**Kick-off: flying-wing mapping drone**

The national land survey is equipping its district offices to map farmland, forest and flood plains from the air. It buys by tender under a framework contract. We will bid with an electric fixed-wing drone of the flying-wing type, at 2,000 aircraft a year. Two-person crews with no workshop will fly it.

What the tender asks:

- Payload of 2 kg, camera included.
- 1.5 hours of flight per charge at a take-off mass of 4.5 kg.
- Take-off mass of 6 kg at most, which is the limit of the catapults in service. Their towing ring, of 4 mm wire, pulls with up to 350 N and must drop off by itself.
- Landing on the belly, on grass or stubble.
- Span of 2.4 m at most. The crew takes the aircraft apart without tools, and each piece lies in a case of 1.0 x 0.7 m.
- Airspeed up to 25 m/s, and pull-ups of 4 g at 6 kg.
- Dry weather, up to 40 °C.
- If the motor's supply fails, the aircraft must still glide under control.
- The battery is changed in the field without disturbing the camera, so that its alignment holds for the whole survey.

The survey supplies its standard camera: body 90 x 48 x 33 mm, 85 g, with a lens 34 mm in diameter and 18 mm long that looks straight down. It takes 9 to 30 V and has a trigger input. Other sensors will follow within the 2 kg.

Our plant has machining, sheet-metal work, composite lay-up, woodworking, plastics and foam moulding, printing and electronics assembly. Outside firms do casting, forging, springs and surface treatment, and the usual trade suppliers deliver motors, batteries, radios and stock sections.

Please come back with a layout, a load path for launch and pull-up, and a verdict on each point above.

# The design

Places are in mm: x along the span, y aft from the nose, z up from the chord plane.

**What the loads are**

- Launch: 350 N on the lightest aircraft, about 3.6 kg, gives 97 m/s², or 10 g. The 1.5 kg battery then pushes aft with 146 N.
- Pull-up: 4 g at 6 kg is 235 N of lift. By area each wing carries a third, 78 N, acting about 365 mm outside its root.
- Elevon: at 25 m/s (383 Pa), with 0.027 m² of area, a 60 mm chord and an assumed moment coefficient of 0.3 at full throw, the hinge moment is 0.19 N m.

**Decisions**

1. **Split at two wing roots.** Halves split on the centreline would be 1.06 m long, too long for the case, and would cut the equipment bay in two. A 450 mm centre body with two wings gives pieces about 0.85 m long. I stop at a span of 2.12 m: at 2.4 m each wing would be 0.99 m long and fill the case.

2. **Moulded bead foam.** Laid-up composite shells would cost hours of hand work on each of 2,000 aircraft, and crack where foam dents. The foam must be a light grade of 40 g/L. I estimate 3.6 kg with the camera and 5.5 kg with 2 kg of payload. Wings, body and hatches are hollowed to walls of about 5 to 6 mm.

3. **Propeller behind.** In front, its disc would cut through the catapult's line. Behind, it leaves the nose to the battery, which a tailless aircraft needs for balance. The fins end about 100 mm ahead of the blades. They lean out 52°, so their tips stand only about 10 mm above the body's crown in the case.

4. **Two carbon joiners, 10 x 8 mm.** They cross the body at y 368 and 494. In the 4 g case each takes 14.2 N m on 58 mm³, or 245 MPa. A single tube would see 490 MPa and let the wing pitch. They slide in sleeves of 10.2 mm bore.

5. **A swept spar beyond the joiners.** A 12 x 10 mm carbon tube, 660 mm long, follows the wing's sweep. Two 6 mm plywood ribs tie it to both sleeves. Outside the outer rib it carries 15.7 N m on 88 mm³, or 179 MPa.

6. **Wing lock without tools.** A tongue on the wing's root rib enters the body's rib, and a thumb screw holds it. The servo's plug mates as the wing slides home.

7. **Launch hook through the belly.** It is 2 mm stainless steel, open aft, so the ring falls off when the aircraft overtakes it. There is 7 mm between the tine and the recess's roof for the 4 mm ring. The shank, 16 mm deep, sees 350 N x 9 mm / 85 mm³ = 37 MPa. Three M3 screws take the pull into the plywood battery tray. The hook ends 1.7 mm above the belly's lowest line, but stands some 6 mm out of the foam around it, so its front slopes back as a ramp.

8. **Battery in two blocks, from y 97 to 233.** Three 12 mm foam pads pass its push to a plywood divider. With the pads out, each block slides back and lifts out ahead of the camera's box. Pads moved ahead of the battery trim the balance: 36 mm x 1.5 / 5.5 = 10 mm aft at full payload. A removable 156 g steel nose weight corrects an airframe that comes out tail-heavy.

9. **Camera over a recessed window.** A foam cradle centres the camera over a 56 mm port. The acrylic window lies 6.7 mm above the belly's lowest line, out of reach of flat ground; stiff stubble can still scratch it, and it is glued in. A window that the crew can change by hand must take its place.

10. **Direct drive.** At 4.5 kg, a glide ratio of 10 and 18 m/s need 80 W of thrust power. With drive losses, avionics and turns I budget 220 W. The 550 rpm/V motor gives 9.55 / 550 x 80 A = 1.4 N m for launch, on a 13 x 8 propeller. Each of four M4 screws on a 30 mm radius takes 12 N of that torque. They pass through an aluminium cross and a moulded collar into a 9 mm plywood firewall.

11. **Elevon drive.** The servo gives 0.7 N m on a 16 mm arm, and the horn's radius is 14 mm, so 0.61 N m reaches the elevon. Its lasting rating there is 0.2 N m, just over the 0.19 N m needed. The horn sits near the inner end, so a carbon torque tube carries its turn outward.

**How the pieces are made**

- Foam shells, wings, hatches, elevons and fins: moulded, with drafted pockets, all rooms open to one side or the other.
- Nose cap, leading-edge guards and belly skid: vacuum-formed polycarbonate, kept to surfaces without undercuts.
- Root ribs, fin feet, hard points, latch cases and servo covers: injection-moulded ASA. Collar and anchors are PA6-GF30, horns PA6, latch bolts acetal.
- Trays, dividers, tie ribs and firewall: laser-cut plywood. Latch keepers, servo frames and switch plate: laser-cut ASA sheet. Launch hook and motor cross: laser-cut stainless and aluminium sheet; the hook is then bent once.
- Bought: carbon sections, hinges, servos, motor, propeller, battery, speed controller, autopilot, radios and plugs.

**Wiring**

- Battery current runs through an XT90 plug, a current sensor and a slow 70 A fuse to a 100 A controller. Servos, autopilot and camera branch off ahead of that fuse, so a blown fuse leaves a steerable glider.
- The wing's lead duct is 13 x 6.2 mm, so the lead is drawn in with its 12 x 5.2 mm plugs on.
- The throttle has a different plug family from the board's 22.2 V supply, so the two cannot be swapped.

**Assembly and service**

1. Build up the wings with spars, ribs, servos and elevons.
2. Fit arming switch, window, both trays and the sleeves in the lower shell; glue on the upper shell.
3. Load the remaining electronics through the hatches; they come out the same way.
4. Glue on root ribs, fins, nose cap, skid and collar, then screw on the motor.
5. Slide in the joiners, then slide on and lock the wings.
6. Fit camera and battery, shut the hatches, fit the propeller last, and check the balance on the finger dimples.

**Check against the brief**

| Target | Verdict |
|---|---|
| 2 kg payload | Mass to be weighed: 5.5 kg is an estimate, without the parts still missing. Balance to be tested: even with the pads moved ahead of the battery it lies about 13 mm ahead of the finger dimples. Missed by room for most sensors: the box holds about 0.7 litre, so 2 kg fits only if it is as dense as aluminium. The box must grow aft, which also brings the payload nearer the dimples; how far, and where the front joiner then goes, depends on the sensors' sizes, which I ask the survey for |
| 1.5 h at 4.5 kg | 355 Wh / 220 W = 1.6 h by calculation; little reserve, to be tested: 1.5 h leaves 25 Wh, from which the climb must come too. If the test flight falls short of 1.5 h, a larger battery must go in. About 1.2 h at 5.5 kg |
| 6 kg at most | To be weighed: 5.5 kg estimated, and only with the 40 g/L foam. That leaves 0.5 kg for the second battery, the pitot tube and the larger payload box, which the estimate does not include |
| 350 N ring | Hook's shank at 37 MPa by calculation; the ring's release, the screws and the glued tray to be tested |
| Belly landing | To be tested; the two keels under the tail are bare foam, and need a skin like the belly's if stubble tears them. A blade that stops upright reaches 105 mm below the belly and may break. A folding propeller, with the motor braked before landing, must replace the rigid one; its thrust and folding are to be tested |
| Span 2.4 m | Met, 2.12 m |
| Case 1.0 x 0.7 m, no tools | Met: wing 0.85 x 0.56 m, body 0.85 x 0.45 m with its propeller on and the joiners drawn out. The folding propeller's blades must be spread sideways for this, as they fold aft |
| 25 m/s | To be tested, both the speed and the elevons: 0.2 N m lasting against 0.19 N m, which rests on an assumed coefficient. If the measured moment is higher, a stronger servo must go in |
| 4 g at 6 kg | To be tested, the glued joints above all; tubes at 245 and 179 MPa by calculation |
| 40 °C, dry | Cooling to be tested; the air openings are not sealed |
| Glide after motor supply failure | Met for a blown fuse or a dead speed controller. Missed for battery, plug and current sensor: they are shared, and their failure takes the controls too. A small second battery must then feed autopilot, receiver and servos; its size, place and mass have to be worked out |
| Battery change, camera untouched | Met: each 68 mm block lifts out through the 70 mm between the hatch opening's edge and the divider, and the camera keeps its own straps |
| Standard camera | Met for seat (90 x 48 mm), supply (25.2 V from a full battery, within 9 to 30 V) and trigger (wired to the autopilot); its view through the port to be tested |

There is no airspeed sensor, so the autopilot must work from ground speed and its other sensors. That means fewer parts in the open, but in a tailwind the aircraft can stall and fall on someone: a pitot tube with its sensor must go into the body's leading edge.

**Open points**

The model that follows does not have these yet:

- Second battery, pitot tube, folding propeller and changeable camera window: no release without them.
- Larger payload box: waits for the survey's answer. No release without it either: the tender asks for 2 kg, and moving the front joiner changes the body and both wings.

design.py (build123d, millimetres) builds the pieces and their assembly, and ends with product, the parts list, where each made piece names the folder of its shop programs. Its other words: bodies: what moves as one, the first standing still; joins: how the copies of a body hold; joints: a tree, each at 0 in the pose drawn; stops: copies that meet at the end of a range; loops: pins that close a linkage; springs: their two ends; cables: drawn only; order: each copy with the way it comes from, and how far; show: about six seconds of the product at work; yearly: how many are made in a year; spec: the ratings, loads, sizes and flows of such a product; drives: what moves each axis; tools: tool points with their payload; balances: it walks, flies, swims or balances. Part 1 of 3:

FILE: design.py
"""Flying-wing mapping drone of moulded bead foam: two elevons, two canted fins and a pusher propeller.

The airframe's sizes run from the nose: x along the span (left wing +x), y aft, z up from the chord plane.
"""
import math
from functools import cache

from build123d import *


DATUM = 67.7  # the chord plane above the floor, with the belly skid resting on it
REACH = 90  # how far a pocket's cutter runs out of the foam
DRAFT = 3
GLUE = 0.05  # bond line
M3_CLEAR, M3_COARSE, M3_SINK, M2_CLEAR = 3.4, 3.6, 6.8, 2.4

# Sections: ordinates at thirteen places along the chord, as parts of the section's height.
EDGE = 1.5  # half of the trailing edge
CHORDS = [1 - math.cos(math.pi * k / 24) for k in range(13)]
WING_TOP = (0, 0.21, 0.44, 0.65, 0.83, 0.96, 1, 0.9, 0.69, 0.47, 0.29, 0.13, 0)
WING_BOTTOM = (0, 0.27, 0.5, 0.68, 0.81, 0.9, 0.96, 1, 1, 0.95, 0.77, 0.45, 0)
BODY_TOP = (0, 0.13, 0.28, 0.47, 0.66, 0.83, 0.94, 1, 1, 0.91, 0.72, 0.42, 0)
BODY_BOTTOM = (0, 0.15, 0.31, 0.5, 0.7, 0.87, 0.97, 1, 1, 1, 0.95, 0.5, 0)
POD_RISE = (0, 0, 0, 0, 0, 0, 0, 0, 0, 0, 0.06, 0.4, 1)
FIN_SIDE = (0, 0.27, 0.5, 0.7, 0.86, 0.96, 1, 0.97, 0.88, 0.73, 0.54, 0.3, 0)

# Centre body. Rows: x, leading edge, trailing edge, crown, keel, share of the body's section, the pod's height.
ROOT = 225
POD_END, THRUST_LINE = 714, -8
DROOP, DROOP_TO = 10, 140
BODY_ROWS = [
    (0, 0, POD_END, 62, 65, 1, 34),
    (15, 5, POD_END, 62, 65, 1, 33.5),
    (28, 15, POD_END, 61, 65, 1, 31),
    (38, 26, POD_END, 60, 64, 1, 25),
    (45, 35, 713, 59, 64, 0.98, 12),
    (52, 45, 704, 58, 63, 0.95, 2),
    (65, 62, 686, 57, 62, 0.88, 0),
    (85, 88, 664, 54, 59, 0.76, 0),
    (110, 116, 646, 47, 49, 0.55, 0),
    (145, 143, 625, 37, 32, 0.24, 0),
    (185, 167, 606, 29, 20, 0.05, 0),
    (ROOT, 187, 604, 27, 16, 0, 0)]
SPLIT = -2  # the shells meet, and the joiner tubes lie, at this height
LOWER_PLAN = [(250, -30), (250, 540), (180, 540), (80, 632), (49, 690), (49, 790)]
BAY_PLAN = [(62, 86), (96, 124), (140, 160), (212, 201), (212, 338), (174, 338), (174, 382), (212, 382),
            (212, 482), (174, 482), (174, 533), (72, 626), (33, 660)]
ROOF_WALL, BELLY_WALL = 5, 6
DUCT_HALF, DUCT_FROM, DUCT_TO, DUCT_TOP, DUCT_FLOOR, DUCT_WALL = 33, 600, 775, 32, -48, 8.5
LEDGE, LEDGE_GAP = -40, 1  # the trays' seat
BEARERS = [(71, 88, 168, 362), (21, 31, 122, 200), (57, 74, 430, 458), (57, 74, 530, 558)]  # from x to x, and y to y
PEGS, PEG_D, PEG_H = [(188, 350), (188, 514)], 12, 6
RUNNER_X, RUNNER_W, RUNNER_SIDE = 68, 5, [(526, -54), (568, -63), (588, -63), (632, -15), (526, -45)]
SCOOP_PLAN, SCOOP_FLOOR, SCOOP_ROOF = [(8, 58), (10, 82)], 25, 29
CHEEK_X, CHEEK_W, CHEEK_FROM, CHEEK_TO, CHEEK_FLOOR = 110, 22, 95, 165, -9
BALANCE_MARK = (190, 355, -20)  # 5% of the mean chord ahead of the neutral point
NOSE_CAP_LENGTH, SKIN = 55, 0.5
SKID_FROM, SKID_TOP, SKID_SHEET = 178, -59, 0.4  # the skid is drawn as thick as the other skins, with its film of adhesive

# Hatches. Plans are half outlines at the seat.
HATCH_DRAFT, HATCH_GAP, HATCH_LEDGE, HATCH_FRAME, HATCH_WALL = 14, 0.5, 7, 8, 5
HATCHES = {
    "front": dict(half=84, start=192, end=364, corner=34, tab=26, tab_end=374, seat=36, crown=55.5, latch=(380, 61.6, -3)),
    "rear": dict(half=76, start=438, end=558, corner=26, tab=13, tab_end=569, seat=24, crown=58, latch=(574, 45.3, -4))}
TONGUE_W, TONGUE_ON, TONGUE_OUT, TONGUE_UNDER, TONGUE_PLAY = 40, 16, 15, 7, 0.3
HATCH_TILT = 15  # the hatch tips up this far before it is drawn off
LATCH_W, LATCH_L, LATCH_H, LATCH_WALL, LATCH_FLOOR, LATCH_R = 13, 28, 5.5, 1.5, 1, 1
BOLT_W, BOLT_L, BOLT_T, BOLT_NOSE_W, BOLT_OUT, BOLT_RAMP, BOLT_TRAVEL = 9.2, 13, 3.6, 6, 3.3, 3, 4
KNOB_W, KNOB_L, KNOB_H = 4, 6, 5
KNOB_LIP, KNOB_LIP_T = 2, 1.5
SPRING_D, SPRING_WIRE, SPRING_FREE, SPRING_COILS = 3.4, 0.4, 17, 12
SPRING_FITTED = LATCH_L - 2 * LATCH_WALL - BOLT_L
KEEPER_W, KEEPER_H, KEEPER_T, KEEPER_GAP = 32, 11, 3, 0.8

# Wing. Rows: x, leading edge, trailing edge, crown, keel, heights of both edges, arch.
SPAN = 2120
WING_ROWS = [
    (ROOT, 187, 604, 27, 16, 0, 0, 0),
    (418, 286, 624, 22, 12.5, 0, -2, 0),
    (975, 500, 722, 15, 6.5, -4, -3, 0)]
TIP_ROWS = [
    WING_ROWS[-1],
    (995, 510, 726, 14.5, 6.3, -4, -2, 1),
    (1012, 524, 731, 13, 6, -3, 2, 2),
    (1028, 542, 737, 11, 5.5, 0, 10, 5),
    (1041, 564, 744, 8, 4.7, 5, 22, 7),
    (1052, 590, 744, 5, 3, 12, 32, 9),
    (SPAN / 2, 630, 712, 2, 2, 25, 38, 4)]
GUARD_FROM, GUARD_TO, GUARD_BACK, GUARD_SWEEP = 228, 853, 238, 22
RIB_PLATE, RIB_PROUD, RIB_SUNK = 1.8, 0.3, 1.2
RIB_CORNER = 1  # between plate and flange, inside
RIB_WINDOWS = [(302, 5, 66, 26), (417, 0, 68, 20)]  # middle, length, height
BODY_FLANGE, WING_FLANGE, RIB_FROM, RIB_TO, RIB_BEVEL = 14, 15, 250, 570, 10
LOCK_X, LOCK_Y, LOCK_TOP, LOCK_T, LOCK_W, LOCK_WASHER = 218, 353, 26.4, 4.4, 12, 0.5
LUG_Y, LUG_L, LUG_OVER, LUG_W, LUG_UNDER, LUG_TOP = 292, 14, 4, 13, 28, 30.5
TUBE_YS = (368, 494)
JOINER_D, JOINER_BORE, JOINER_L = 10, 8, 849
SLEEVE_D, SLEEVE_BORE, WING_SLEEVE_L = 12, 10.2, 200
SPAR_D, SPAR_BORE, SPAR_L, SPAR_FROM, SPAR_RISE, SPAR_SWEEP = 12, 10, 660, (238, 385), 1, 14
TIE_XS, TIE_T, TIE_OVER = (246, 418), 6, 9.5  # two ribs tie the spar to both sleeves
TIE_UNDER, TIE_CROWN, TIE_TAIL, TIE_TAPER = 8.2, 13.5, 7.8, 68
STRIP_T, STRIP_H, STRIP_L, STRIP_TOP, STRIPS = 1.5, 6, 540, -2, [(440, 318, 21.5), (430, 544, 10)]  # x, y, sweep
COVER_PLAN = [(220, 208), (430, 323), (972, 538), (972, 632), (590, 565), (590, 476), (503, 462), (496, 548), (420, 534), (420, 552), (220, 552)]
CELLS = [
    [(241, 227), (412, 321), (412, 342), (383, 342), (383, 353), (241, 353)], [(300, 380), (383, 380), (383, 410), (300, 390)],
    [(258, 401), (412, 439), (412, 482), (258, 482)], [(241, 509), (413, 509), (413, 545), (241, 545)],
    [(431, 444), (495, 460), (489, 540), (431, 530)], [(431, 333), (630, 411), (630, 472), (431, 422)],
    [(637, 414), (870, 506), (870, 531), (637, 474)], [(597, 485), (776, 530), (776, 590), (597, 559)],
    [(783, 532), (885, 557), (890, 514), (965, 543), (965, 623), (783, 591)]]
CELL_WALL = 5
PLUG_Y, PLUG_W, PLUG_H, PLUG_L, PLUG_NOSE, PLUG_PITCH = 466, 12, 5.2, 14, 5, 3.5  # keyed three-pole connector MR30
LEAD_WAY, LEAD_PLAY = [(ROOT - 5, PLUG_Y), (470, PLUG_Y), (514, 481)], 0.5  # the lead is drawn in with its plugs on
RIDGE_AT, RIDGE_L, RIDGE_R, RIDGE_LEAN = (318, 430, 18), 240, 14, (-7, -1, 0)
DISC_X, DISC_W, DISC_L, DISC_T = 402, 28, 40, 2.4
ANCHORS = [(22, 0), (11.5, -5)]  # the post's height over the tube, and its lean
ANCHOR_L, ANCHOR_WALL, POST_D = 24, 1.7, 8
INSERT_D, INSERT_L = 4, 4  # heat-set inserts M3

# Elevon and its drive. Places along the hinge count from the elevon's inner end.
ELEVON_FROM, ELEVON_TO, ELEVON_GAP, ELEVON_BEVEL, THROW = 445, 898, 2, 25, 20
HINGE_Y, HINGE_Z, HINGE_SWEEP, HINGE_FALL, HINGE_PITCH = 569, 3.7, 10, 0.25, -5
HINGES_AT, HINGE_W, HINGE_LEAF, HINGE_T, HINGE_KNUCKLE, HINGE_PIN = (28, 235, 341, 441), 20, 14, 0.9, 3, 1
HORN_AT, HORN_W, HORN_LEAF, HORN_T, HORN_KNUCKLE, HORN_MIDDLE, HORN_PIN_L = 104, 32, 17, 1.9, 4.4, 10, 24
HORN_EYE, HORN_EYE_R, BLADE_T = (1.2, 14), 2.8, 2
HORN_RELIEF = 3.7  # from the hinge to the fixed leaf's edge between its knuckles
HORN_SCREW_X, HORN_SCREW_Y = 11, 12
BACKPLATE_W, BACKPLATE_T, BACKPLATE_DEEP, BOSS_D, PILOT_D = 9, 1.5, 10, 5.2, 1.75
PIN_D, PIN_SEAT, PIN_BORE, PIN_KNURL, ROD_D, ROD_THREAD = 1.5, 1.55, 1.55, 1.75, 2, 10
TORQUE_D, TORQUE_BORE, TORQUE_L, TORQUE_AT = 5, 4, 400, (30, 23, -7)  # carries the horn's turn to the outer end
SEAM_AT, SEAM_L, SEAM_W = (130, 21, -1.8), 295, 0.6
CLEVIS_L, CLEVIS_W, CLEVIS_H, CLEVIS_FORK, CLEVIS_GRIP = 18, 6, 5, 9, 7
SERVO_AHEAD, SERVO_DROP, SERVO_ARM = 87, 2.2, 16
SERVO_L, SERVO_T, SERVO_H, SERVO_OFFSET, SERVO_NECK = 30, 10, 35, 7.5, 4  # thin wing servo
SERVO_LUG_T, SERVO_LUGS = 1.5, [(-19.5, -10), (19.5, -10), (0, -43.5)]  # from the middle of the case, and from the arm
FRAME_W, FRAME_L, FRAME_T, FRAME_INSERT = 49, 52, 3, 3
SERVO_COVER_W, SERVO_COVER_L, SERVO_COVER_T, SERVO_COVER_R, SERVO_COVER_DROP = 57, 71, 1, 5, 15.3
COVER_POST_D, COVER_POST_BORE, COVER_POST_FLOOR = 6.8, 4.6, 1.2
BLISTER_AT, BLISTER_L, BLISTER_R, BLISTER_TOP = (-26, -80), 88, 28, 15

# Fins. Rows: height along the fin, leading edge, trailing edge, half thickness.
FIN_X, FIN_CANT = 75, 52
FIN_ROWS = [(9, 492, 694, 7), (45, 530, 700, 6.5), (68, 567, 704, 5.5), (90, 609, 708, 4.5), (106, 646, 711, 3), (118, 684, 713, 1.5)]
FOOT_AT, FOOT_RAKE, FOOT_L, FOOT_LEG, FOOT_T = (26, 582, 5.4), 14, 50, 15, 2
FOOT_TONGUE, FOOT_TONGUE_T, FOOT_BEND = 11, 3.4, 37

# Propeller drive.
COLLAR_L, COLLAR_WALL, COLLAR_END, COLLAR_FRONT, COLLAR_REAR, COLLAR_FULL = 50, 1.5, 2, (46.5, 43), (43, 41), 3.2
COLLAR_EDGE = 3
COLLAR_CORNER = 1.2  # between side and end wall, inside
SPIGOT_L = 30
PLY, FIREWALL_T, FIREWALL = 3, 9, (80, 76, 28)
FIREWALL_BORE = 20
LEAD_HOLE, GROMMET_D, GROMMET_BORE, GROMMET_LIP = (0, 23.5), 16, 10, 1.2
AIR_HOLES, AIR_D = [(28, 0), (-28, 0), LEAD_HOLE, (0, -LEAD_HOLE[1]), (0, 0)], 13
CROSS_T, CROSS_R, CROSS_ARM, CROSS_HUB = 3, 30, 11, 15
MOTOR_D, MOTOR_L, MOTOR_BASE, MOTOR_STATOR, MOTOR_STACK = 42, 55, 7, 35, 30
MOTOR_BOLTS = 12.5  # four M3 on the usual cross of 25
ADAPTER_D, ADAPTER_SEAT, ADAPTER_FOOT, ADAPTER_L = 8, 18, 6, 26
PROP_PITCH, PROP_HUB_D, PROP_HUB_T, PROP_ANGLE = 203, 21, 11, 7
BLADE_ROWS = [(8, 13, 7), (22, 16, 5.5), (38, 23, 4.2), (58, 29, 3.4), (82, 30, 2.8), (110, 25, 2.2), (138, 18, 1.6), (157, 11, 1.1), (165, 5, 0.8)]  # radius, chord, thickness
WASHER_T = 1.6

TRAY_TOP, TRAY_HALF, TRAY_END, TRAY_NOSE, TRAY_SHOULDER = LEDGE + PLY, 80, 357, (46, 118, 146), 164
REAR_TRAY_HALF, REAR_TRAY_FROM, REAR_TRAY_TO = 66, 436, 552
BATTERY, BATTERY_FROM, CELL_R = (96, 68, 58), 97, 9  # each of two blocks, as far forward as the nose allows
BATTERY_YS, BATTERY_END = [BATTERY_FROM + (k + 0.5) * BATTERY[1] for k in (0, 1)], BATTERY_FROM + 2 * BATTERY[1]
LINER, LINER_R, LINER_FROM = (76, 146, 0.5), 6, 121
BATTERY_FLOOR = TRAY_TOP + LINER[2]
BATTERY_STOP, BATTERY_STOP_R, BATTERY_STOPS = (80, 40, 12), 8, 3
WEIGHT, WEIGHT_HOLE, WEIGHT_HOLE_AT = (25, 54, 15), 6, 7  # flat bar
STRAP_W, STRAP_T, STRAP_Y = 20, 1.5, 217  # under the hatch
PAYLOAD_HALF, PAYLOAD_L, PAYLOAD_STRAP_W, PAYLOAD_STRAP_X = 53, 76, 16, 36
PAYLOAD_Y = BATTERY_END + BATTERY_STOPS * BATTERY_STOP[2] + PLY + PAYLOAD_L / 2
DIVIDER_YS, DIVIDER_TOP = [PAYLOAD_Y + way * (PAYLOAD_L + PLY) / 2 for way in (-1, 1)], 12
TENON, TENON_Z = 24, -14
CRADLE, CRADLE_FLOOR = (2 * PAYLOAD_HALF - 0.4, PAYLOAD_L - 0.4, 16), 8
CAMERA, LENS_D, LENS_L = (90, 48, 33), 34, 18
PORT_D, WINDOW_D, WINDOW_T, WINDOW_DRAFT = 56, 64, 2, 10
HOOK_Y, HOOK_L, HOOK_T, HOOK_R, HOOK_FLANGE, HOOK_WEB = 126, 70, 2, 2, 18, 9
HOOK_SHANK, HOOK_TINE, HOOK_TINE_H, HOOK_DEEP, HOOK_RAMP = 16, 16, 5, 26, 12
HOOK_HOLES, HOOK_HOLE_OUT, HOOK_WELL, HOOK_WELL_ROOF = (8, 35, 62), 11, (9, 112, 166), -54
XT90, XT90_X, XT90_Z, XT90_PROUD, XT90_PITCH, XT90_FLANGE, XT90_SCREWS = (22, 11, 22), -70, -16, 4, 11, (13, 40, 2.5), 32  # XT90 panel socket
SENSOR, SENSOR_AT = (20, 26, 22), (XT90_X, 216)
FUSE, FUSE_AT = (8, 36, 12), (XT90_X, 179)
TAP_FUSE, TAP_FUSES_AT = (4.5, 11, 4.5), [(SENSOR_AT[0] + x, SENSOR_AT[1] + 4) for x in (-6, 6)]
ESC, ESC_AT = (34, 68, 16), (-110, 226, -23)  # in the air from the right cheek
BULLET_D, BULLET_PIN, BULLET_PITCH, BULLET_PLUG, BULLET_SOCKET, BULLETS_AT = 6, 4, 7, 10, 16, (-43, 518)
CABLE_TIE_W, CABLE_TIE_T = 2.5, 1
AUTOPILOT, AUTOPILOT_AT, PAD_T = (44, 64, 16), (78, 232), 4
RECEIVER, RECEIVER_AT, AERIAL_L = (18, 36, 10), (-4, 528), 50
ARMING_AT, ARMING_PLATE_D, ARMING_PLATE_T = (155, 250, -19), 32, 2
ARMING_D, ARMING_HEAD, ARMING_BUTTON, ARMING_NUT, ARMING_DEPTH, ARMING_TAB, ARMING_PITCH, ARMING_TRAVEL = 12, 14, 9, 14, 18, 5, 5, 1.5  # panel push button M12
GNSS_D, GNSS_H, GNSS_AT = 44, 14, (40, 526)
RADIO, RADIO_AT, STUB_D, STUB_L = (26, 50, 11), (51, 466), 8, 48
BOARD, BOARD_T, BOARD_R, BOARD_AT, BOARD_HOLES, STANDOFF_H = (66, 44), 1.6, 3, (0, 465), (28.5, 17.5), 10
HEADERS = {"supply": (-17, -16), "autopilot": (8, -17), "left servo": (28.4, -5), "right servo": (-28.4, -5), "throttle": (13, 17.5)}

LOW, HIGH = (Align.CENTER, Align.CENTER, Align.MIN), (Align.CENTER, Align.CENTER, Align.MAX)
sin, cos, tan = (lambda a, f=f: f(math.radians(a)) for f in (math.sin, math.cos, math.tan))

# Frames of the left side's fittings, and of those on the centreline.
HINGE = Pos(ELEVON_FROM, HINGE_Y, HINGE_Z) * Rot(Z=HINGE_SWEEP) * Rot(Y=HINGE_FALL)
LEAVES = [HINGE * Pos(u, 0, 0) * Rot(X=HINGE_PITCH) for u in HINGES_AT]
HORN = HINGE * Pos(HORN_AT, 0, 0) * Rot(X=HINGE_PITCH)
SHAFT = HINGE * Pos(HORN_AT, -SERVO_AHEAD, -SERVO_DROP)
SERVO = SHAFT * Rot(Y=90)
FRAME = SHAFT * Pos(0, SERVO_OFFSET, SERVO_LUG_T / 2) * Rot(Z=-90)
COVER_Y, COVER_Z = 4 - FRAME_L / 2 - SERVO_NECK, SERVO_DROP - SERVO_LUG_T / 2 - SERVO_COVER_DROP
SERVO_COVER = FRAME * Pos(0, COVER_Y, COVER_Z)
SERVO_PLUG = FRAME * Plane((0, 4.5 - SERVO_NECK - FRAME_L, -PLUG_W / 2), x_dir=(0, 1, 0), z_dir=(-1, 0, 0)).location
ARM_EYE, HORN_EYE_AT = (SHAFT * Pos(0, 0, SERVO_ARM)).position, (HORN * Pos(0, *HORN_EYE)).position
LINK = (HORN_EYE_AT - ARM_EYE).length
ROD = Plane(ARM_EYE, x_dir=HINGE.x_axis.direction, z_dir=HORN_EYE_AT - ARM_EYE).location
ROD_L = round(LINK - 2 * (CLEVIS_L - CLEVIS_GRIP))
SPAR = Pos(*SPAR_FROM, SPLIT + SPAR_RISE) * Rot(Z=SPAR_SWEEP)
TORQUE = HINGE * Pos(*TORQUE_AT)
STRIP_PLACES = [Pos(x, y, STRIP_TOP) * Rot(Z=sweep - 90) for x, y, sweep in STRIPS]
ANCHOR_PLACES = [Pos(DISC_X, y, SPLIT) * Rot(X=lean) for y, (_, lean) in zip(TUBE_YS, ANCHORS)]
DISCS = [place * Pos(0, 0, post) for place, (post, _) in zip(ANCHOR_PLACES, ANCHORS)]
GUARD = Pos(GUARD_FROM, GUARD_BACK, 0) * Rot(Z=GUARD_SWEEP)
FIN = Pos(FIN_X, 0, 0) * Rot(Y=FIN_CANT - 90)
FOOT = FIN * Pos(*FOOT_AT) * Rot(Z=FOOT_RAKE - 90)
LATCHES = {name: Pos(0, h["latch"][0], h["latch"][1]) * Rot(X=h["latch"][2]) for name, h in HATCHES.items()}
POD = Pos(0, POD_END, THRUST_LINE) * Rot(X=-90)
CROSS = POD * Pos(0, 0, COLLAR_L) * Rot(Z=45)
MOTOR = CROSS * Pos(0, 0, CROSS_T)
PROPELLER = POD * Pos(0, 0, COLLAR_L + CROSS_T + MOTOR_L) * Rot(Z=PROP_ANGLE)
HOOK = Plane((-HOOK_T / 2, HOOK_Y, LEDGE), x_dir=(0, 1, 0), z_dir=(1, 0, 0)).location
HOOK_SCREWS = [Pos((HOOK * Pos(x, 0, HOOK_HOLE_OUT)).position) for x in HOOK_HOLES]
DROOP_ANGLE = math.degrees(math.atan(DROOP / DROOP_TO))
WEIGHT_SEAT = Pos(0, DROOP_TO, SPLIT) * Rot(X=DROOP_ANGLE) * Pos(0, BATTERY_FROM - 1.5 - DROOP_TO, -WEIGHT[2] - 0.2)  # under the shells' seam
ARMING = Pos(*ARMING_AT) * Rot(X=180)
QUARTERS = [Rot(Z=a) for a in range(0, 360, 90)]
BOARD_POSTS = [Pos(BOARD_AT[0] + i * BOARD_HOLES[0], BOARD_AT[1] + j * BOARD_HOLES[1], 0) for i in (1, -1) for j in (-1, 1)]


# ---------------------------------------------------------------- outlines and lofts

def both(half):
    """A whole outline from its left half."""
    return [*half, *[(-x, y) for x, y in reversed(half)]]


def oblong(x0, x1, y0, y1):
    return [(x1, y0), (x1, y1), (x0, y1), (x0, y0)]


def outline(corners, radius, grow=0.0, z=0.0):
    """A polygon that runs anticlockwise, with round corners (one radius, or one for each), grown outward."""
    points, count = [Vector(x, y, z) for x, y in corners], len(corners)
    radii, turns = radius if isinstance(radius, list) else [radius] * count, []
    for k, (p, r) in enumerate(zip(points, radii)):
        a, b = (p - points[k - 1]).normalized(), (points[(k + 1) % count] - p).normalized()
        turn = math.atan2(a.cross(b).Z, a.dot(b))
        way, outward = math.copysign(1, turn), Vector(a.Y + b.Y, -a.X - b.X).normalized()
        p, r = p + outward * (grow / math.cos(turn / 2)), r and r + way * grow
        back = r * math.tan(abs(turn) / 2)
        turns.append((p - a * back, p - outward * (way * r * (1 / math.cos(turn / 2) - 1)), p + b * back, r))
    edges = []
    for k, (start, middle, end, r) in enumerate(turns):
        edges += [Edge.make_three_point_arc(start, middle, end)] if r else []
        edges.append(Edge.make_line(end, turns[(k + 1) % count][0]))
    return Wire(edges)


def pocket(corners, radius, floor, depth, draft=DRAFT, grow=0.0):
    """The cutter of a moulded pocket: it opens upward from its floor, or downward if the depth is negative."""
    rims = [outline(corners, radius, grow + h * tan(draft), floor + math.copysign(h, depth)) for h in (0, abs(depth))]
    walls = []
    for a, b in zip(*(rim.order_edges() for rim in rims)):
        if a.geom_type == GeomType.LINE:
            walls.append(Face(Wire.make_polygon([a @ 0, a @ 1, b @ 1, b @ 0])))
        else:
            walls.append(Face.revolve(Edge.make_line(a @ 0, b @ 0), math.degrees(a.length / a.radius), Axis(a.arc_center, (a % 0).cross(a % 1))))
    return Solid(Shell([*map(Face, rims), *walls])).fix()


def cut(*cutters):
    """Takes the cutters from the part being built, one after the other."""
    for cutter in cutters:
        add(cutter, mode=Mode.SUBTRACT)


def rod(d, length, place):
    return Solid.make_cylinder(d / 2, length, Plane(place))


def cone(d, length, draft, place):
    return Solid.make_cone(d / 2, d / 2 + length * tan(draft), length, Plane(place))


def bed(d, length, place):
    """The cutter of a tube's bed along x, which opens downward."""
    r = d / 2 + GLUE
    return rod(2 * r, length + 0.4, place * Pos(-0.2, 0, 0) * Rot(Y=90)) + place * pocket(oblong(-0.2, length + 0.2, -r, r), 0, 0, -r - 3)


def block(x0, x1, y0, y1, z0, z1):
    return Solid.make_box(x1 - x0, y1 - y0, z1 - z0, Plane((x0, y0, z0)))


def handed(shape):
    """The shape and its twin on the right side."""
    return [shape, shape.mirror(Plane.YZ)]


def eased(rows, count):
    """Rows at even steps, on curves that pass through the given ones without overshooting them."""
    steps = [math.dist(a, b) for a, b in zip(rows, rows[1:])]
    rates = [[(v - u) / h for u, v in zip(a, b)] for a, b, h in zip(rows, rows[1:], steps)]
    slopes = [rates[0], *([2 * p * q / (p + q) if p * q > 0 else 0 for p, q in zip(a, b)] for a, b in zip(rates, rates[1:])), rates[-1]]
    out = []
    for i in range(count):
        s, k = i * sum(steps) / (count - 1), 0
        while k < len(steps) - 1 and s > steps[k]:
            s, k = s - steps[k], k + 1
        t, h = s / steps[k], steps[k]
        out.append([(1 + 2 * t) * (1 - t) ** 2 * a + t * (1 - t) ** 2 * h * p + t * t * (3 - 2 * t) * b + t * t * (t - 1) * h * q
                    for a, b, p, q in zip(rows[k], rows[k + 1], slopes[k], slopes[k + 1])])
    return out


def row_at(rows, x):
    a, b = next(((a, b) for a, b in zip(rows, rows[1:]) if x <= b[0]), rows[-2:])
    return [u + (v - u) * (x - a[0]) / (b[0] - a[0]) for u, v in zip(a, b)]


def section_points(x, nose, tail, mean, above, below):
    """A section's points, from the trailing edge over the top, round the nose and back underneath."""
    side = lambda heights, way: [Vector(x, nose + s * (tail - nose), mean(s) + way * (h + EDGE * s)) for s, h in zip(CHORDS, heights)]
    return side(above, 1)[::-1] + side(below, -1)[1:]


def wing_points(x, nose, tail, crown, keel, nose_z, tail_z, arch):
    mean = lambda s: nose_z + s * (tail_z - nose_z) + 4 * arch * s * (1 - s)
    return section_points(x, nose, tail, mean, [crown * f for f in WING_TOP], [keel * f for f in WING_BOTTOM])


def body_points(x, nose, tail, crown, keel, share, pod):
    mean = lambda s: -DROOP * max(0, 1 - nose / DROOP_TO) * (1 - s) ** 6
    blend = lambda wing, body, high, rise: [high * (w + share * (b - w)) + rise * p for w, b, p in zip(wing, body, POD_RISE)]
    depth = pod - 2 * THRUST_LINE * math.tanh(pod / 10)
    return section_points(x, nose, tail, mean, blend(WING_TOP, BODY_TOP, crown, pod), blend(WING_BOTTOM, BODY_BOTTOM, keel, depth))


def fin_points(x, nose, tail, half):
    return section_points(x, nose, tail, lambda s: 0, *[[half * f for f in FIN_SIDE]] * 2)


def foil(points, grow=0.0, x=None):
    """The section through these points, grown outward, and shifted to the station x."""
    ways = [(points[min(k + 1, len(points) - 1)] - points[max(k - 1, 0)]).normalized() for k in range(len(points))]
    points = [Vector(p.X if x is None else x, p.Y + grow * w.Z, p.Z - grow * w.Y) for p, w in zip(points, ways)]
    return Wire([Edge.make_spline(points, parameters=list(range(len(points)))), Edge.make_line(points[-1], points[0])])


def collar_section(z, inset=0.0):
    """The pod's full, crowned section, z aft of the collar's mouth."""
    a, b = (u + (v - u) * z / COLLAR_L - inset for u, v in zip(COLLAR_FRONT, COLLAR_REAR))
    reach = lambda t: (abs(cos(t)) ** COLLAR_FULL + abs(sin(t)) ** COLLAR_FULL) ** (-1 / COLLAR_FULL)
    return Wire([Edge.make_spline([Vector(a * reach(t) * cos(t), b * reach(t) * sin(t), z) for t in range(90, 450, 15)], periodic=True, parameters=list(range(25)))])


def collar_loft(z0, z1, inset):
    return Solid.make_loft([collar_section(z0, inset), collar_section(z1, inset)], ruled=True)


# ---------------------------------------------------------------- the skin

@cache
def body_skin():
    rows = eased([(-r[0], *r[1:]) for r in BODY_ROWS[:0:-1]] + BODY_ROWS, 41)
    return Solid.make_loft([foil(body_points(*r)) for r in rows])


def panel(grow=0.0):
    return Solid.make_loft([foil(wing_points(*r), grow) for r in WING_ROWS], ruled=True)


@cache
def wing_skin():
    return panel().fuse(Solid.make_loft([foil(wing_points(*r)) for r in eased(TIP_ROWS, 10)])).solid()


def fin_skin():
    return Solid.make_loft([foil(fin_points(*r)) for r in eased(FIN_ROWS, 9)])


def below_seam(lift=0.0):
    """All that lies under the seam between the shells, which follows the drooping nose."""
    z = SPLIT + lift
    side = [(-DROOP_TO, z - 2 * DROOP), (-DROOP_TO, -2 * REACH), (900, -2 * REACH), (900, z), (DROOP_TO, z)]
    return Solid.extrude(Face(Wire.make_polygon([(-400, y, z) for y, z in side])), (800, 0, 0))


def body_rib_loft(start, past, grow):
    """The body's root section and the one a flange further in, as a cap that draws off along the span."""
    inner, root = ROOT - BODY_FLANGE, body_points(*BODY_ROWS[-1])
    return Solid.make_loft([foil(body_points(*row_at(BODY_ROWS, inner)), grow + 0.3, inner - past), foil(root, grow, start)], ruled=True)


def wing_rib_loft(start, past, grow):
    root = wing_points(*WING_ROWS[0])
    return Solid.make_loft([foil(root, grow, start), foil(root, grow + 0.25, ROOT + WING_FLANGE + past)], ruled=True)


def rib_seat(loft, x, way):
    """What a rib caps, with the edge of its end face at x rounded; it runs out behind the rib's plate, at a slant."""
    near, far = x - 5 * way, x + 25 * way
    seat = (loft & pocket([(near, 150), (far, 150), (far, RIB_TO + 6), (near, RIB_TO + 3)], 0, -40, 80, 0)).solid()
    end = min(seat.faces().filter_by(Axis.X), key=lambda face: abs(face.center().X - x))
    return seat.fillet(RIB_CORNER, [end.edges().sort_by(SortBy.LENGTH)[-1]])


def body_rib_seat(gap=0.0):
    return rib_seat(body_rib_loft(ROOT - RIB_PLATE, 1, -RIB_SUNK - gap), ROOT - RIB_PLATE, -1)


def wing_rib_seat(gap=0.0):
    return rib_seat(wing_rib_loft(ROOT + RIB_PLATE, 1, -RIB_SUNK - gap), ROOT + RIB_PLATE, 1)


def body_rib_plan(grow=0.0):
    inner = ROOT - BODY_FLANGE
    return pocket([(ROOT + 1, 150), (ROOT + 1, RIB_TO), (ROOT - 4, RIB_TO), (inner, RIB_TO - RIB_BEVEL), (inner, 150)], 0, -40, 80, 0, grow)


def wing_rib_plan(grow=0.0):
    outer = ROOT + WING_FLANGE
    corners = [(ROOT - 1, RIB_FROM), (ROOT + 4, RIB_FROM), (outer, RIB_FROM + RIB_BEVEL), (outer, RIB_TO - RIB_BEVEL), (ROOT + 4, RIB_TO), (ROOT - 1, RIB_TO)]
    return pocket(corners, 0, -40, 80, 0, grow)


# ---------------------------------------------------------------- centre body

@cache
def body_blank():
    with BuildPart() as body:
        add(body_skin())
        add(POD * collar_loft(-2, SPIGOT_L, COLLAR_WALL + GLUE))  # the collar's spigot
        add(handed(body_rib_plan(GLUE) - body_rib_seat(GLUE)), mode=Mode.SUBTRACT)  # rebates for the ribs
    return body.part


@cache
def lower_room(gap=0.0):
    """What the lower shell takes of the body; the thin trailing edges belong to the upper one."""
    return pocket(both(LOWER_PLAN), 20, SPLIT + 1, -REACH, grow=-gap) & below_seam()


def pegs(gap=0.0):
    return [p for x, y in PEGS for p in handed(cone(PEG_D - 2 + 2 * gap, PEG_H + 1 + gap, 8, Pos(x, y, SPLIT + PEG_H + gap) * Rot(X=180)))]


def cross_grooves():
    """Half-round beds for the sleeves, and the ways of the servo leads to their sockets."""
    beds = [rod(SLEEVE_D + 2 * GLUE, 2 * ROOT + 10, Pos(-ROOT - 5, y, SPLIT) * Rot(Y=90)) for y in TUBE_YS]
    half = PLUG_W / 2 + 0.1
    ways = [pocket(oblong(190, ROOT + 5, PLUG_Y - half, PLUG_Y + half), 0, SPLIT + way * (PLUG_H / 2 + 0.1), -way * (PLUG_H / 2 + 0.6)) for way in (1, -1)]
    return beds + handed(ways[0]), beds + handed(ways[1])


def hatch_plan(h):
    corners = [(h["half"], h["start"]), (h["half"], h["end"]), (h["tab"], h["end"]), (h["tab"], h["tab_end"])]
    radii = [h["corner"], h["corner"], 0, 0]
    return both(corners), radii + radii[::-1]


def hatch_opening(h):
    return oblong(HATCH_LEDGE - h["half"], h["half"] - HATCH_LEDGE, h["start"] + HATCH_LEDGE, h["end"] - HATCH_LEDGE), h["corner"] - HATCH_LEDGE


@cache
def upper_recesses():
    """Pockets that open upward."""
    cutters = [pocket(both(SCOOP_PLAN), 2, SCOOP_FLOOR, 20)]
    for name, h in HATCHES.items():
        cutters.append(pocket(*hatch_plan(h), h["seat"], 40, HATCH_DRAFT, HATCH_GAP))
        cutters.append(LATCHES[name] * pocket(oblong(-KEEPER_W / 2, KEEPER_W / 2, -5, KEEPER_GAP + KEEPER_T), 0, -KEEPER_H, 20, 1, GLUE))
    half = FOOT_L / 2 + GLUE
    slot = Solid.make_loft([outline(oblong(-half - g, half + g, -FOOT_TONGUE_T - g / 9, g / 9), 0, GLUE, z) for z, g in ((-FOOT_TONGUE, 0), (8, 3.6))], ruled=True)
    cutters += handed(FOOT * Rot(X=-FOOT_BEND) * slot)
    half = LOCK_W / 2 + 2.2
    cutters += handed(pocket(oblong(ROOT - BODY_FLANGE, ROOT + 5, LOCK_Y - half, LOCK_Y + half), 0, LOCK_TOP - 2 * LOCK_T - 1, 20, 2, 0.1))
    return cutters


def bay(way):
    """The room inside the upper shell (1) or the lower one (-1): a wall away from the skin."""
    return (Pos(0, 0, -ROOF_WALL if way > 0 else BELLY_WALL) * body_skin()) & pocket(both(BAY_PLAN), 8, way * 70, -way * 80, grow=-3.5)


def duct(level, depth):
    """The pod's hollow, for the motor's leads and the cooling air."""
    return pocket(oblong(-DUCT_HALF, DUCT_HALF, DUCT_FROM, DUCT_TO), 8, level, depth) & (POD * collar_loft(DUCT_FROM - POD_END - 5, COLLAR_L, DUCT_WALL))


def tongue_plan(h):
    start = h["start"] + HATCH_LEDGE + 1.5
    return oblong(-TONGUE_W / 2, TONGUE_W / 2, start - TONGUE_OUT, start + TONGUE_ON), start


def tongue_slot(h):
    """The ledge bears on the tongue's tip only, and rises behind it, so that the hatch tips up freely."""
    plan, start = tongue_plan(h)
    ledge = Pos(0, start - TONGUE_OUT, h["seat"] - TONGUE_UNDER + TONGUE_PLAY) * Rot(X=HATCH_TILT)
    return pocket(plan, 5, h["seat"], -14, grow=0.3) & (ledge * block(-TONGUE_W, TONGUE_W, -10, 40, -30, 0))


@cache
def upper_hollows():
    """Rooms that open downward."""
    mouth, room = SCOOP_PLAN[-1][1], bay(1)
    cutters = [duct(DUCT_TOP, -50), pocket(oblong(-8, 8, mouth - 0.5, mouth + 14), 2, SCOOP_ROOF, -40)]
    for h in HATCHES.values():
        corners = both([(h["tab"] + 8, h["start"] - 5), (h["half"], h["start"] - 1), (h["half"], h["end"]), (22, h["tab_end"] + 9)])
        room -= pocket(corners, [12, 30, 30, 12, 12, 30, 30, 12], h["seat"] - HATCH_FRAME, 45, HATCH_DRAFT, HATCH_FRAME - 1)  # the frame round the hatch
        cutters += [pocket(*hatch_opening(h), h["seat"] + 0.5, -40), tongue_slot(h)]
    ribs = pocket(oblong(24, 32, BATTERY_FROM + 5, BATTERY_FROM + BATTERY[1] - 4), 3, BATTERY_FLOOR + BATTERY[2] + 0.5, 45)  # they hold the battery's front block down
    bosses = pocket(oblong(78, 114, 548, 612), 5, 1, 35)  # round the fin's foot
    for solid in (*handed(ribs), *handed(bosses)):
        room -= solid
    return [room, *cutters, *pegs(0.1), *cross_grooves()[0]]


@cache
def upper_blank():
    with BuildPart() as shell:
        add(body_blank())
        cut(lower_room(), *upper_recesses())
    return shell.part


def make_upper_shell():
    with BuildPart() as shell:
        add(upper_blank())
        cut(*upper_hollows())
    return shell.part


def window_well(grow, past):
    """The window lies at its top, out of the ground's reach; the skid lines its side."""
    return cone(WINDOW_D + 1 + 2 * (grow - past * tan(WINDOW_DRAFT)), 12 + past, WINDOW_DRAFT, Pos(0, PAYLOAD_Y, SKID_TOP + past) * Rot(X=180))


def belly_wells():
    """Recesses in the belly: for the arming switch, the camera's window and the launch ring."""
    half, front, back = HOOK_WELL
    return [cone(ARMING_PLATE_D + 0.3, 25, 8, ARMING * Pos(0, 0, -ARMING_PLATE_T - GLUE)),
            window_well(SKIN + GLUE, GLUE), pocket(oblong(-half, half, front, back), 6, HOOK_WELL_ROOF, -14, 25)]


def belly_ways():
    """From each of these recesses into the bay."""
    slot = oblong(-HOOK_T / 2, HOOK_T / 2, HOOK_Y - 1, HOOK_Y + HOOK_SHANK + HOOK_TINE + 1)
    return [cone(ARMING_NUT + 5, 12, DRAFT, Pos(*ARMING_AT) * Pos(0, 0, 1)), cone(PORT_D, 14, DRAFT, Pos(0, PAYLOAD_Y, SKID_TOP - 1)),
            pocket(slot, 0, HOOK_WELL_ROOF - 1, 8, grow=0.2)]


def cheek_inlets():
    """Cooling air comes in under the leading edge."""
    return handed(pocket(oblong(CHEEK_X - CHEEK_W / 2, CHEEK_X + CHEEK_W / 2, CHEEK_FROM, CHEEK_TO), 5, CHEEK_FLOOR, 20, 20))


def front_tray_plan():
    """It narrows toward the nose, and has an ear on the left for the autopilot."""
    (half, tip, neck), (x, y), (w, l, _) = TRAY_NOSE, AUTOPILOT_AT, AUTOPILOT
    side = [(half, tip), (half, neck), (TRAY_HALF, TRAY_SHOULDER), (TRAY_HALF, TRAY_END)]
    ear = [(TRAY_HALF, y - l / 2), (x + w / 2, y - l / 2), (x + w / 2, y + l / 2), (TRAY_HALF, y + l / 2)]
    return [*side[:3], *ear, *both(side)[3:]], 5


def rear_tray_plan():
    return oblong(-REAR_TRAY_HALF, REAR_TRAY_HALF, REAR_TRAY_FROM, REAR_TRAY_TO), 8


@cache
def lower_recesses():
    (x, y, z), (w, l, _), (half, front, back), beside = ESC_AT, ESC, HOOK_WELL, BATTERY[0] / 2 + 2
    solids = [bearer for sides in BEARERS for bearer in handed(pocket(oblong(*sides), 4, LEDGE + 6, -34))]
    solids += [pocket(oblong(-32, 32, 70, BATTERY_FROM - 2), 5, 0, -60),  # the battery's front stop
               *handed(pocket(oblong(beside, beside + 7, 80, TRAY_NOSE[2] - 6), 3, 0, -60)),  # and its guides
               pocket(oblong(x - w / 2 - 1, x + w / 2 - 2, y - l / 2 + 4, y + l / 2 - 4), 5, z, -30),  # the speed controller's pad
               cone(ARMING_PLATE_D + 12, 30, DRAFT, ARMING * Pos(0, 0, -ARMING_PLATE_T - BELLY_WALL)),  # bosses over the belly's recesses
               cone(WINDOW_D + 14, 12, WINDOW_DRAFT, Pos(0, PAYLOAD_Y, SKID_TOP + BELLY_WALL) * Rot(X=180)),
               pocket(oblong(-half, half, front + 14, back), 6, HOOK_WELL_ROOF + 4.5, -14, 25, 3)]
    room = bay(-1)
    for solid in solids:
        room -= solid
    seats = [pocket(*plan, LEDGE, 12, grow=LEDGE_GAP) for plan in (front_tray_plan(), rear_tray_plan())]
    seats.append(WEIGHT_SEAT * pocket(oblong(-WEIGHT[0] / 2, WEIGHT[0] / 2, -WEIGHT[1], 8), 0, 0, 20, 1, 0.1))
    return [room, duct(DUCT_FLOOR, 50), *seats, *belly_wells(), *belly_ways(), *cheek_inlets(), *cross_grooves()[1]]


def runner():
    """A keel under each side of the tail, which the aircraft lands on."""
    with BuildPart() as keel:
        with BuildSketch(Plane.YZ.offset(RUNNER_X)) as side:
            Polygon(*RUNNER_SIDE, align=None)
            fillet(side.vertices().group_by(Axis.Y)[0], 20)
        extrude(amount=3 * RUNNER_W, both=True)
        add(pocket(oblong(RUNNER_X - RUNNER_W / 2, RUNNER_X + RUNNER_W / 2, 500, 650), 0, RUNNER_SIDE[1][1] - 1, 55, 4), mode=Mode.INTERSECT)
    return keel.part


@cache
def lower_blank():
    with BuildPart() as shell:
        add(body_blank())
        add(handed(runner()))
        add(lower_room(0.1), mode=Mode.INTERSECT)
        add(pegs())
        with Locations(*[(way * BALANCE_MARK[0], BALANCE_MARK[1], BALANCE_MARK[2] - 10) for way in (1, -1)]):
            Sphere(12, rotation=(0, 90, 0), mode=Mode.SUBTRACT)  # finger dimples at the balance point
    return shell.part


def make_lower_shell():
    with BuildPart() as shell:
        add(lower_blank())
        cut(*lower_recesses())
    return shell.part


def hatch_room(name):
    h = HATCHES[name]
    return pocket(*hatch_plan(h), h["seat"], 45, HATCH_DRAFT)


def latch_recess(name):
    half = LATCH_W / 2 + 0.15
    return LATCHES[name] * pocket(oblong(-half, half, -LATCH_L - 0.1, 5), 0, -LATCH_H - LATCH_FLOOR, 15, 5)


@cache
def hatch_blank(name):
    h = HATCHES[name]
    start = tongue_plan(h)[1]
    with BuildPart() as hatch:
        add(body_skin())
        add(hatch_room(name), mode=Mode.INTERSECT)
        add(pocket(oblong(-TONGUE_W / 2, TONGUE_W / 2, start, start + TONGUE_ON), 4, h["seat"] - TONGUE_UNDER, TONGUE_UNDER + 1))  # block for the tongue
        cut(latch_recess(name))
    return hatch.part


def hatch_hollow(name):
    """It leaves a rim, and bosses over the tongue and under the latch."""
    h, rim = HATCHES[name], HATCH_LEDGE + 3
    start, end = tongue_plan(h)[1], h["latch"][0]
    corners = oblong(rim - h["half"], h["half"] - rim, h["start"] + rim, h["end"] - rim)
    room = (Pos(0, 0, -HATCH_WALL) * body_skin()) & pocket(corners, h["corner"] - rim, h["seat"] + 35, -36)
    for half, front, back in ((TONGUE_W / 2 + 2, start - 10, start + TONGUE_ON + 2), (LATCH_W / 2 + 5, end - LATCH_L - 5, end)):
        room -= pocket(oblong(-half, half, front, back), 5, h["seat"] - 2, 40)
    return room


def hatch(name):
    with BuildPart() as lid:
        add(hatch_blank(name))
        add(hatch_hollow(name), mode=Mode.SUBTRACT)
    return lid.part


def make_front_hatch():
    return hatch("front")


def make_rear_hatch():
    return hatch("rear")


def make_hatch_tongue():
    with BuildPart() as tongue:
        with BuildSketch():
            with Locations((0, (TONGUE_ON - TONGUE_OUT) / 2)):
                RectangleRounded(TONGUE_W, TONGUE_ON + TONGUE_OUT, 5)
        extrude(amount=PLY)
    return tongue.part


def latch_room():
    half = LATCH_W / 2 - LATCH_WALL - 0.1
    return pocket(oblong(-half, half, LATCH_WALL - LATCH_L, -LATCH_WALL), 0, -LATCH_WALL, -LATCH_H, 1)


def latch_windows():
    """The knob's slot, and the bolt's way through the end wall."""
    middle, half = -LATCH_WALL - BOLT_L / 2, BOLT_NOSE_W / 2 + 0.2
    slot = oblong(-KNOB_W / 2, KNOB_W / 2, middle - KNOB_L / 2 - BOLT_TRAVEL, middle + KNOB_L / 2 + KNOB_LIP)
    return pocket(slot, 0.3, -LATCH_WALL - 0.5, 4, 3, 0.25), pocket(oblong(-half, half, -3, 2), 0, -LATCH_WALL, -LATCH_H)


def make_latch_case():
    with BuildPart() as case:
        with BuildSketch(Plane.XY.offset(-LATCH_H)):
            with Locations((0, -LATCH_L / 2)):
                RectangleRounded(LATCH_W, LATCH_L, LATCH_R)
        extrude(amount=LATCH_H, taper=1)
        cut(latch_room(), *latch_windows())
        with BuildSketch(Plane.XY.offset(0.5 - LATCH_WALL)):  # ribs that guide the spring and stop the bolt
            length = SPRING_FITTED - BOLT_TRAVEL + 0.5
            with Locations((0, LATCH_WALL - LATCH_L - 0.5 + length / 2)), GridLocations(SPRING_D + 1.6, 0, 2, 1):
                Rectangle(1.2, length)
        extrude(amount=LATCH_WALL - LATCH_H - 0.2, taper=0.5)
    return case.part


def make_latch_floor():
    with BuildPart() as floor:
        with BuildSketch():
            with Locations((0, -LATCH_L / 2)):
                RectangleRounded(LATCH_W, LATCH_L, LATCH_R)
        extrude(amount=LATCH_FLOOR)
    return floor.part


def make_latch_bolt():
    """Its middle plane lies at z = 0, its shoulder at y = 0. A fingertip draws it by the knob, and lifts the hatch under the knob's lip."""
    tip, half, top = LATCH_WALL + BOLT_OUT, BOLT_T / 2, BOLT_T / 2 + LATCH_WALL + KNOB_H + 0.2
    front, back, lip = (-BOLT_L - KNOB_L) / 2, (KNOB_L - BOLT_L) / 2, top - KNOB_LIP_T
    with BuildPart() as bolt:
        with BuildSketch(Plane.YZ):
            Polygon((-BOLT_L, -half), (tip - BOLT_RAMP, -half), (tip, BOLT_RAMP - half), (tip, half),  # lead-in, longer than the bolt's bite under the keeper
                    (back, half), (back, lip - 0.5), (back + KNOB_LIP, lip), (back + KNOB_LIP, top), (front + 2, top), (front, top - 2), (front, half), (-BOLT_L, half), align=None)
        extrude(amount=BOLT_W / 2, both=True, taper=0.5)
        cut(*handed(block(BOLT_NOSE_W / 2, BOLT_W, 0, tip + 1, -BOLT_T, BOLT_T)), *handed(block(KNOB_W / 2, BOLT_W, -BOLT_L, 0, half, top + 1)))
        with BuildSketch(Plane.XZ.offset(BOLT_L - 0.5)):  # the spring's peg
            Circle(SPRING_D / 2 - SPRING_WIRE - 0.15)
        extrude(amount=3.5)
    return bolt.part


def make_latch_spring():
    with BuildPart() as spring:
        with BuildSketch():
            Circle(SPRING_D / 2)
            Circle(SPRING_D / 2 - SPRING_WIRE, mode=Mode.SUBTRACT)
        extrude(amount=SPRING_FITTED)
    return spring.part


def make_latch_keeper():
    half, bar = BOLT_NOSE_W / 2 + 0.6, LATCH_WALL + 0.1
    with BuildPart() as keeper:
        with BuildSketch():
            add(Face(outline(both([(half, -bar), (half, -KEEPER_H), (KEEPER_W / 2, -KEEPER_H), (KEEPER_W / 2, 1.4)]), [0, 0, 0, 1.5, 1.5, 0, 0, 0])))
        extrude(amount=KEEPER_T)
    return keeper.part


def nose_form(grow, length):
    """The nose, swollen about the middle of the cap's rim."""
    half, high = 60, 30
    blunt = body_skin() & block(-90, 90, -5, length + 8, -50, 50)
    sx, sy, sz = 1 + grow / half * 0.9, 1 + grow / NOSE_CAP_LENGTH * 0.9, 1 + grow / high * 0.9
    swell = Matrix([[sx, 0, 0, 0], [0, sy, 0, NOSE_CAP_LENGTH * (1 - sy)], [0, 0, sz, -6 * (1 - sz)], [0, 0, 0, 1]])
    return blunt.solid().transform_geometry(swell) & block(-90, 90, -5, length, -50, 50)


def make_nose_cap():
    with BuildPart() as cap:
        add(nose_form(GLUE + SKIN, NOSE_CAP_LENGTH))
        add(nose_form(GLUE, NOSE_CAP_LENGTH + 1), mode=Mode.SUBTRACT)
    return cap.part


def belly_form(grow, top, past=0):
    belly = (Pos(0, 0, -GLUE - grow) * body_skin()) & block(-150, 150, SKID_FROM - past, 700, -REACH, top)
    return belly - window_well(SKIN - grow, 3)


def make_belly_skid():
    with BuildPart() as skid:
        add(belly_form(SKIN, SKID_TOP))
        add(belly_form(0, SKID_TOP + 1, 1), mode=Mode.SUBTRACT)
    return skid.part

def hook_side():
    """The blade that hangs through the belly, below its bend: a ramp in front, and a tine that points aft."""
    bend, tip, throat = HOOK_T + HOOK_R, HOOK_SHANK + HOOK_TINE, HOOK_TINE_H - HOOK_DEEP
    corners = [(0, -bend), (0, HOOK_RAMP - HOOK_DEEP), (HOOK_RAMP, -HOOK_DEEP), (tip, -HOOK_DEEP), (tip, throat), (HOOK_SHANK, throat),
               (HOOK_SHANK, -HOOK_WEB), (HOOK_L, -HOOK_WEB), (HOOK_L, -bend)]
    return corners, [0, 5, 8, 2, 2, 3, 3, 2, 0]


def make_launch_hook():
    """It takes 350 N from the ring of the bungee or catapult, which drops off as the aircraft overtakes it."""
    bend = HOOK_T + HOOK_R
    with BuildPart() as hook:
        with BuildSketch():
            add(Face(outline(*hook_side())))
        extrude(amount=HOOK_T)
        with BuildSketch(Plane.YZ):
            with Locations((-bend, bend)):
                Circle(bend)
                Circle(HOOK_R, mode=Mode.SUBTRACT)
            Rectangle(bend, bend, align=(Align.MAX, Align.MIN), mode=Mode.INTERSECT)
        extrude(amount=HOOK_L)
        with BuildSketch(Plane.XZ):
            add(Face(outline(oblong(0, HOOK_L, bend, HOOK_FLANGE), [0, 3, 3, 0])))
            with Locations(*[(x, HOOK_HOLE_OUT) for x in HOOK_HOLES]):
                Circle(M3_CLEAR / 2, mode=Mode.SUBTRACT)
        extrude(amount=HOOK_T)
    return hook.part


def make_camera_window():
    with BuildPart() as window:
        Cylinder(WINDOW_D / 2, WINDOW_T, align=LOW)
    return window.part


def make_switch_plate():
    """A finger on the button presses it against the roof of its recess."""
    with BuildPart() as plate:
        with BuildSketch():
            Circle(ARMING_PLATE_D / 2)
            Circle(ARMING_D / 2 + 0.1, mode=Mode.SUBTRACT)
        extrude(amount=ARMING_PLATE_T)
    return plate.part


def rib_holes():
    """Through a rib's plate: the two sleeves, the windows and the servo plug."""
    holes = [rod(SLEEVE_D + 2 * GLUE, 8, Pos(ROOT - 4, y, SPLIT) * Rot(Y=90)) for y in TUBE_YS]
    holes += [Pos(ROOT - 4, y, z) * Rot(Y=90) * pocket(oblong(-h / 2, h / 2, -l / 2, l / 2), 7, 0, 8, 0) for y, z, l, h in RIB_WINDOWS]
    return holes + [block(ROOT - 4, ROOT + 4, PLUG_Y - PLUG_W / 2 - GLUE, PLUG_Y + PLUG_W / 2 + GLUE, SPLIT - PLUG_H / 2 - GLUE, SPLIT + PLUG_H / 2 + GLUE)]


def lock_window():
    return block(ROOT - 4, ROOT + 1, LOCK_Y - LOCK_W / 2 - 0.3, LOCK_Y + LOCK_W / 2 + 0.3, LOCK_TOP - 2 * LOCK_T - 0.5, LOCK_TOP - LOCK_T)


def span_loft(*stations):
    """A lug along the span, through oblongs (x, y0, y1, z0, z1)."""
    return Solid.make_loft([Wire.make_polygon([(x, y, z) for y, z in oblong(y0, y1, z0, z1)]) for x, y0, y1, z0, z1 in stations], ruled=True)


@cache
def make_left_body_rib():
    half = LOCK_W / 2 + 2
    with BuildPart() as rib:
        add(body_rib_loft(ROOT, 0, RIB_PROUD))
        add(body_rib_seat(), mode=Mode.SUBTRACT)
        add(body_rib_plan(), mode=Mode.INTERSECT)
        add(span_loft((ROOT, LOCK_Y - half, LOCK_Y + half, LOCK_TOP - LOCK_T, LOCK_TOP),
                      (ROOT - BODY_FLANGE, LOCK_Y - half + 0.2, LOCK_Y + half - 0.2, LOCK_TOP - LOCK_T + 0.15, LOCK_TOP + 0.15)))  # the lock screw's seat
        cut(*rib_holes(), lock_window())
        with Locations((LOCK_X, LOCK_Y, LOCK_TOP - LOCK_WASHER)):
            Cylinder(M3_COARSE / 2, 12, mode=Mode.SUBTRACT)
            Cylinder(4, 2, align=LOW, mode=Mode.SUBTRACT)
    return rib.part


def make_right_body_rib():
    return mirror(make_left_body_rib(), Plane.YZ)


@cache
def make_left_wing_rib():
    top, half = LOCK_TOP - LOCK_T - 0.05, LOCK_W / 2
    with BuildPart() as rib:
        add(wing_rib_loft(ROOT, 0, RIB_PROUD))
        add(wing_rib_seat(), mode=Mode.SUBTRACT)
        add(wing_rib_plan(), mode=Mode.INTERSECT)
        add(span_loft((ROOT + 1, LOCK_Y - half, LOCK_Y + half, top - LOCK_T, top),
                      (LOCK_X - 4.5, LOCK_Y - half + 0.3, LOCK_Y + half - 0.3, top - LOCK_T + 0.15, top - 0.12),
                      (LOCK_X - 5.8, LOCK_Y - half + 1, LOCK_Y + half - 1, top - LOCK_T + 0.8, top - 0.9)))  # the lock's tongue with its lead-in
        half = LUG_L / 2
        add(span_loft((ROOT - LUG_OVER, LUG_Y - half + 0.3, LUG_Y + half - 0.3, LUG_UNDER + 0.1, LUG_TOP - 0.2),
                      (ROOT, LUG_Y - half + 0.2, LUG_Y + half - 0.2, LUG_UNDER, LUG_TOP - 0.15)))  # the catch that holds the ribs level
        add(span_loft((ROOT, LUG_Y - half + 0.2, LUG_Y + half - 0.2, LUG_UNDER - 1.2, LUG_TOP - 0.15),
                      (ROOT - LUG_OVER + LUG_W, LUG_Y - half, LUG_Y + half, LUG_UNDER - 1, LUG_TOP)))
        cut(*rib_holes())
        with Locations((LOCK_X, LOCK_Y, top)):
            Cylinder(INSERT_D / 2, 3 * LOCK_T, mode=Mode.SUBTRACT)
    return rib.part


def make_right_wing_rib():
    return mirror(make_left_wing_rib(), Plane.YZ)


def fin_recess():
    return FIN.inverse() * FOOT * pocket(oblong(-FOOT_L / 2, FOOT_L / 2, -12, FOOT_LEG), 0, 0, 8, grow=GLUE)


@cache
def fin_deck():
    """The body where the fin stands on it, in the fin's frame."""
    return FIN.inverse() * (body_skin() & block(55, 150, 470, 720, -30, 70))


@cache
def make_left_fin():
    with BuildPart() as fin:
        add(fin_skin())
        add(fin_deck(), mode=Mode.SUBTRACT)
        add(fin_recess(), mode=Mode.SUBTRACT)
    return fin.part


def make_right_fin():
    return mirror(make_left_fin(), Plane.YZ)


def make_fin_foot():
    down, inward = Vector(-sin(FOOT_BEND), -cos(FOOT_BEND)), Vector(-cos(FOOT_BEND), sin(FOOT_BEND))
    knee = inward * FOOT_TONGUE_T
    with BuildPart() as foot:
        with BuildSketch(Plane.YZ):
            Polygon((0, 0), (FOOT_LEG, 0), (FOOT_LEG, FOOT_T), (knee.X, FOOT_T), knee + down * FOOT_TONGUE, down * FOOT_TONGUE, align=None)
        extrude(amount=FOOT_L / 2, both=True, taper=0.5)
    return foot.part


# ---------------------------------------------------------------- wing

def hinge_loft(inset, nose, bevel):
    """The elevon's room, or the elevon itself: between two streamwise ends, and behind a face along the hinge."""
    def level(z, inset, nose):
        ends = [(ELEVON_TO - inset, ELEVON_FROM + inset)[k] for k in (0, 0, 1, 1)]
        backs = [nose, 110, 110, nose]
        return Wire.make_polygon([(HINGE * Pos((x - ELEVON_FROM + y * sin(HINGE_SWEEP)) / cos(HINGE_SWEEP), y, z)).position for x, y in zip(ends, backs)])
    slope = math.copysign(tan(DRAFT), bevel)
    return Solid.make_loft([level(z, inset + (1 - z) * slope, nose + (1 - z) * tan(bevel)) for z in (8, -22)], ruled=True)


def elevon_room():
    return hinge_loft(ELEVON_GAP, 0.4, ELEVON_BEVEL)


def hinge_recesses():
    """Shallow beds for the leaves and knuckles, across the hinge line."""
    cutters = []
    for place, half, leaf, knuckle in [(p, HINGE_W / 2, HINGE_LEAF, HINGE_KNUCKLE) for p in LEAVES] + [(HORN, HORN_W / 2, HORN_LEAF, HORN_KNUCKLE)]:
        cutters.append(place * pocket(oblong(-half, half, -leaf, leaf), 0, 0, 4, 8, 0.2))
        cutters.append(place * pocket(oblong(-half - 0.6, half + 0.6, -knuckle / 2 - 0.2, knuckle / 2 + 0.2), 0, -knuckle / 2 - 0.4, 7, 8))
    return cutters


def backplate_hollows(way):
    """Room for a back plate and its bosses, behind the hinge (1) or ahead of it (-1)."""
    place, floor = HORN * Pos(0, way * HORN_SCREW_Y, 0), BACKPLATE_T - BACKPLATE_DEEP
    bosses = [cone(BOSS_D, 0.5 - floor + 0.5, 7, place * Pos(x, 0, 0.5) * Rot(X=180)) for x in (HORN_SCREW_X, -HORN_SCREW_X)]
    near, far = sorted((-way * HORN_SCREW_Y, way * BACKPLATE_W / 2))
    return bosses + [place * pocket(oblong(-HORN_W / 2, HORN_W / 2, near, far), 0, floor, -9, 8, 0.2)]


def oval(*levels):
    """A hard point's outline, lofted through (grow, z)."""
    return Solid.make_loft([Wire([Edge.make_ellipse(DISC_L / 2 + g, DISC_W / 2 + g, Plane((0, 0, z), x_dir=(0, 1, 0)))]) for g, z in levels], ruled=True)


def cells(way):
    """Cells that lighten the wing above its cover (1), and the cover (-1)."""
    inner = Pos(0, 0, -way * CELL_WALL) * panel()
    return [inner & pocket(plan, 4, way * 25, -way * 32, grow=-1.3) for plan in CELLS]


@cache
def rebated_wing():
    return wing_skin() - (wing_rib_plan(GLUE) - wing_rib_seat(GLUE))
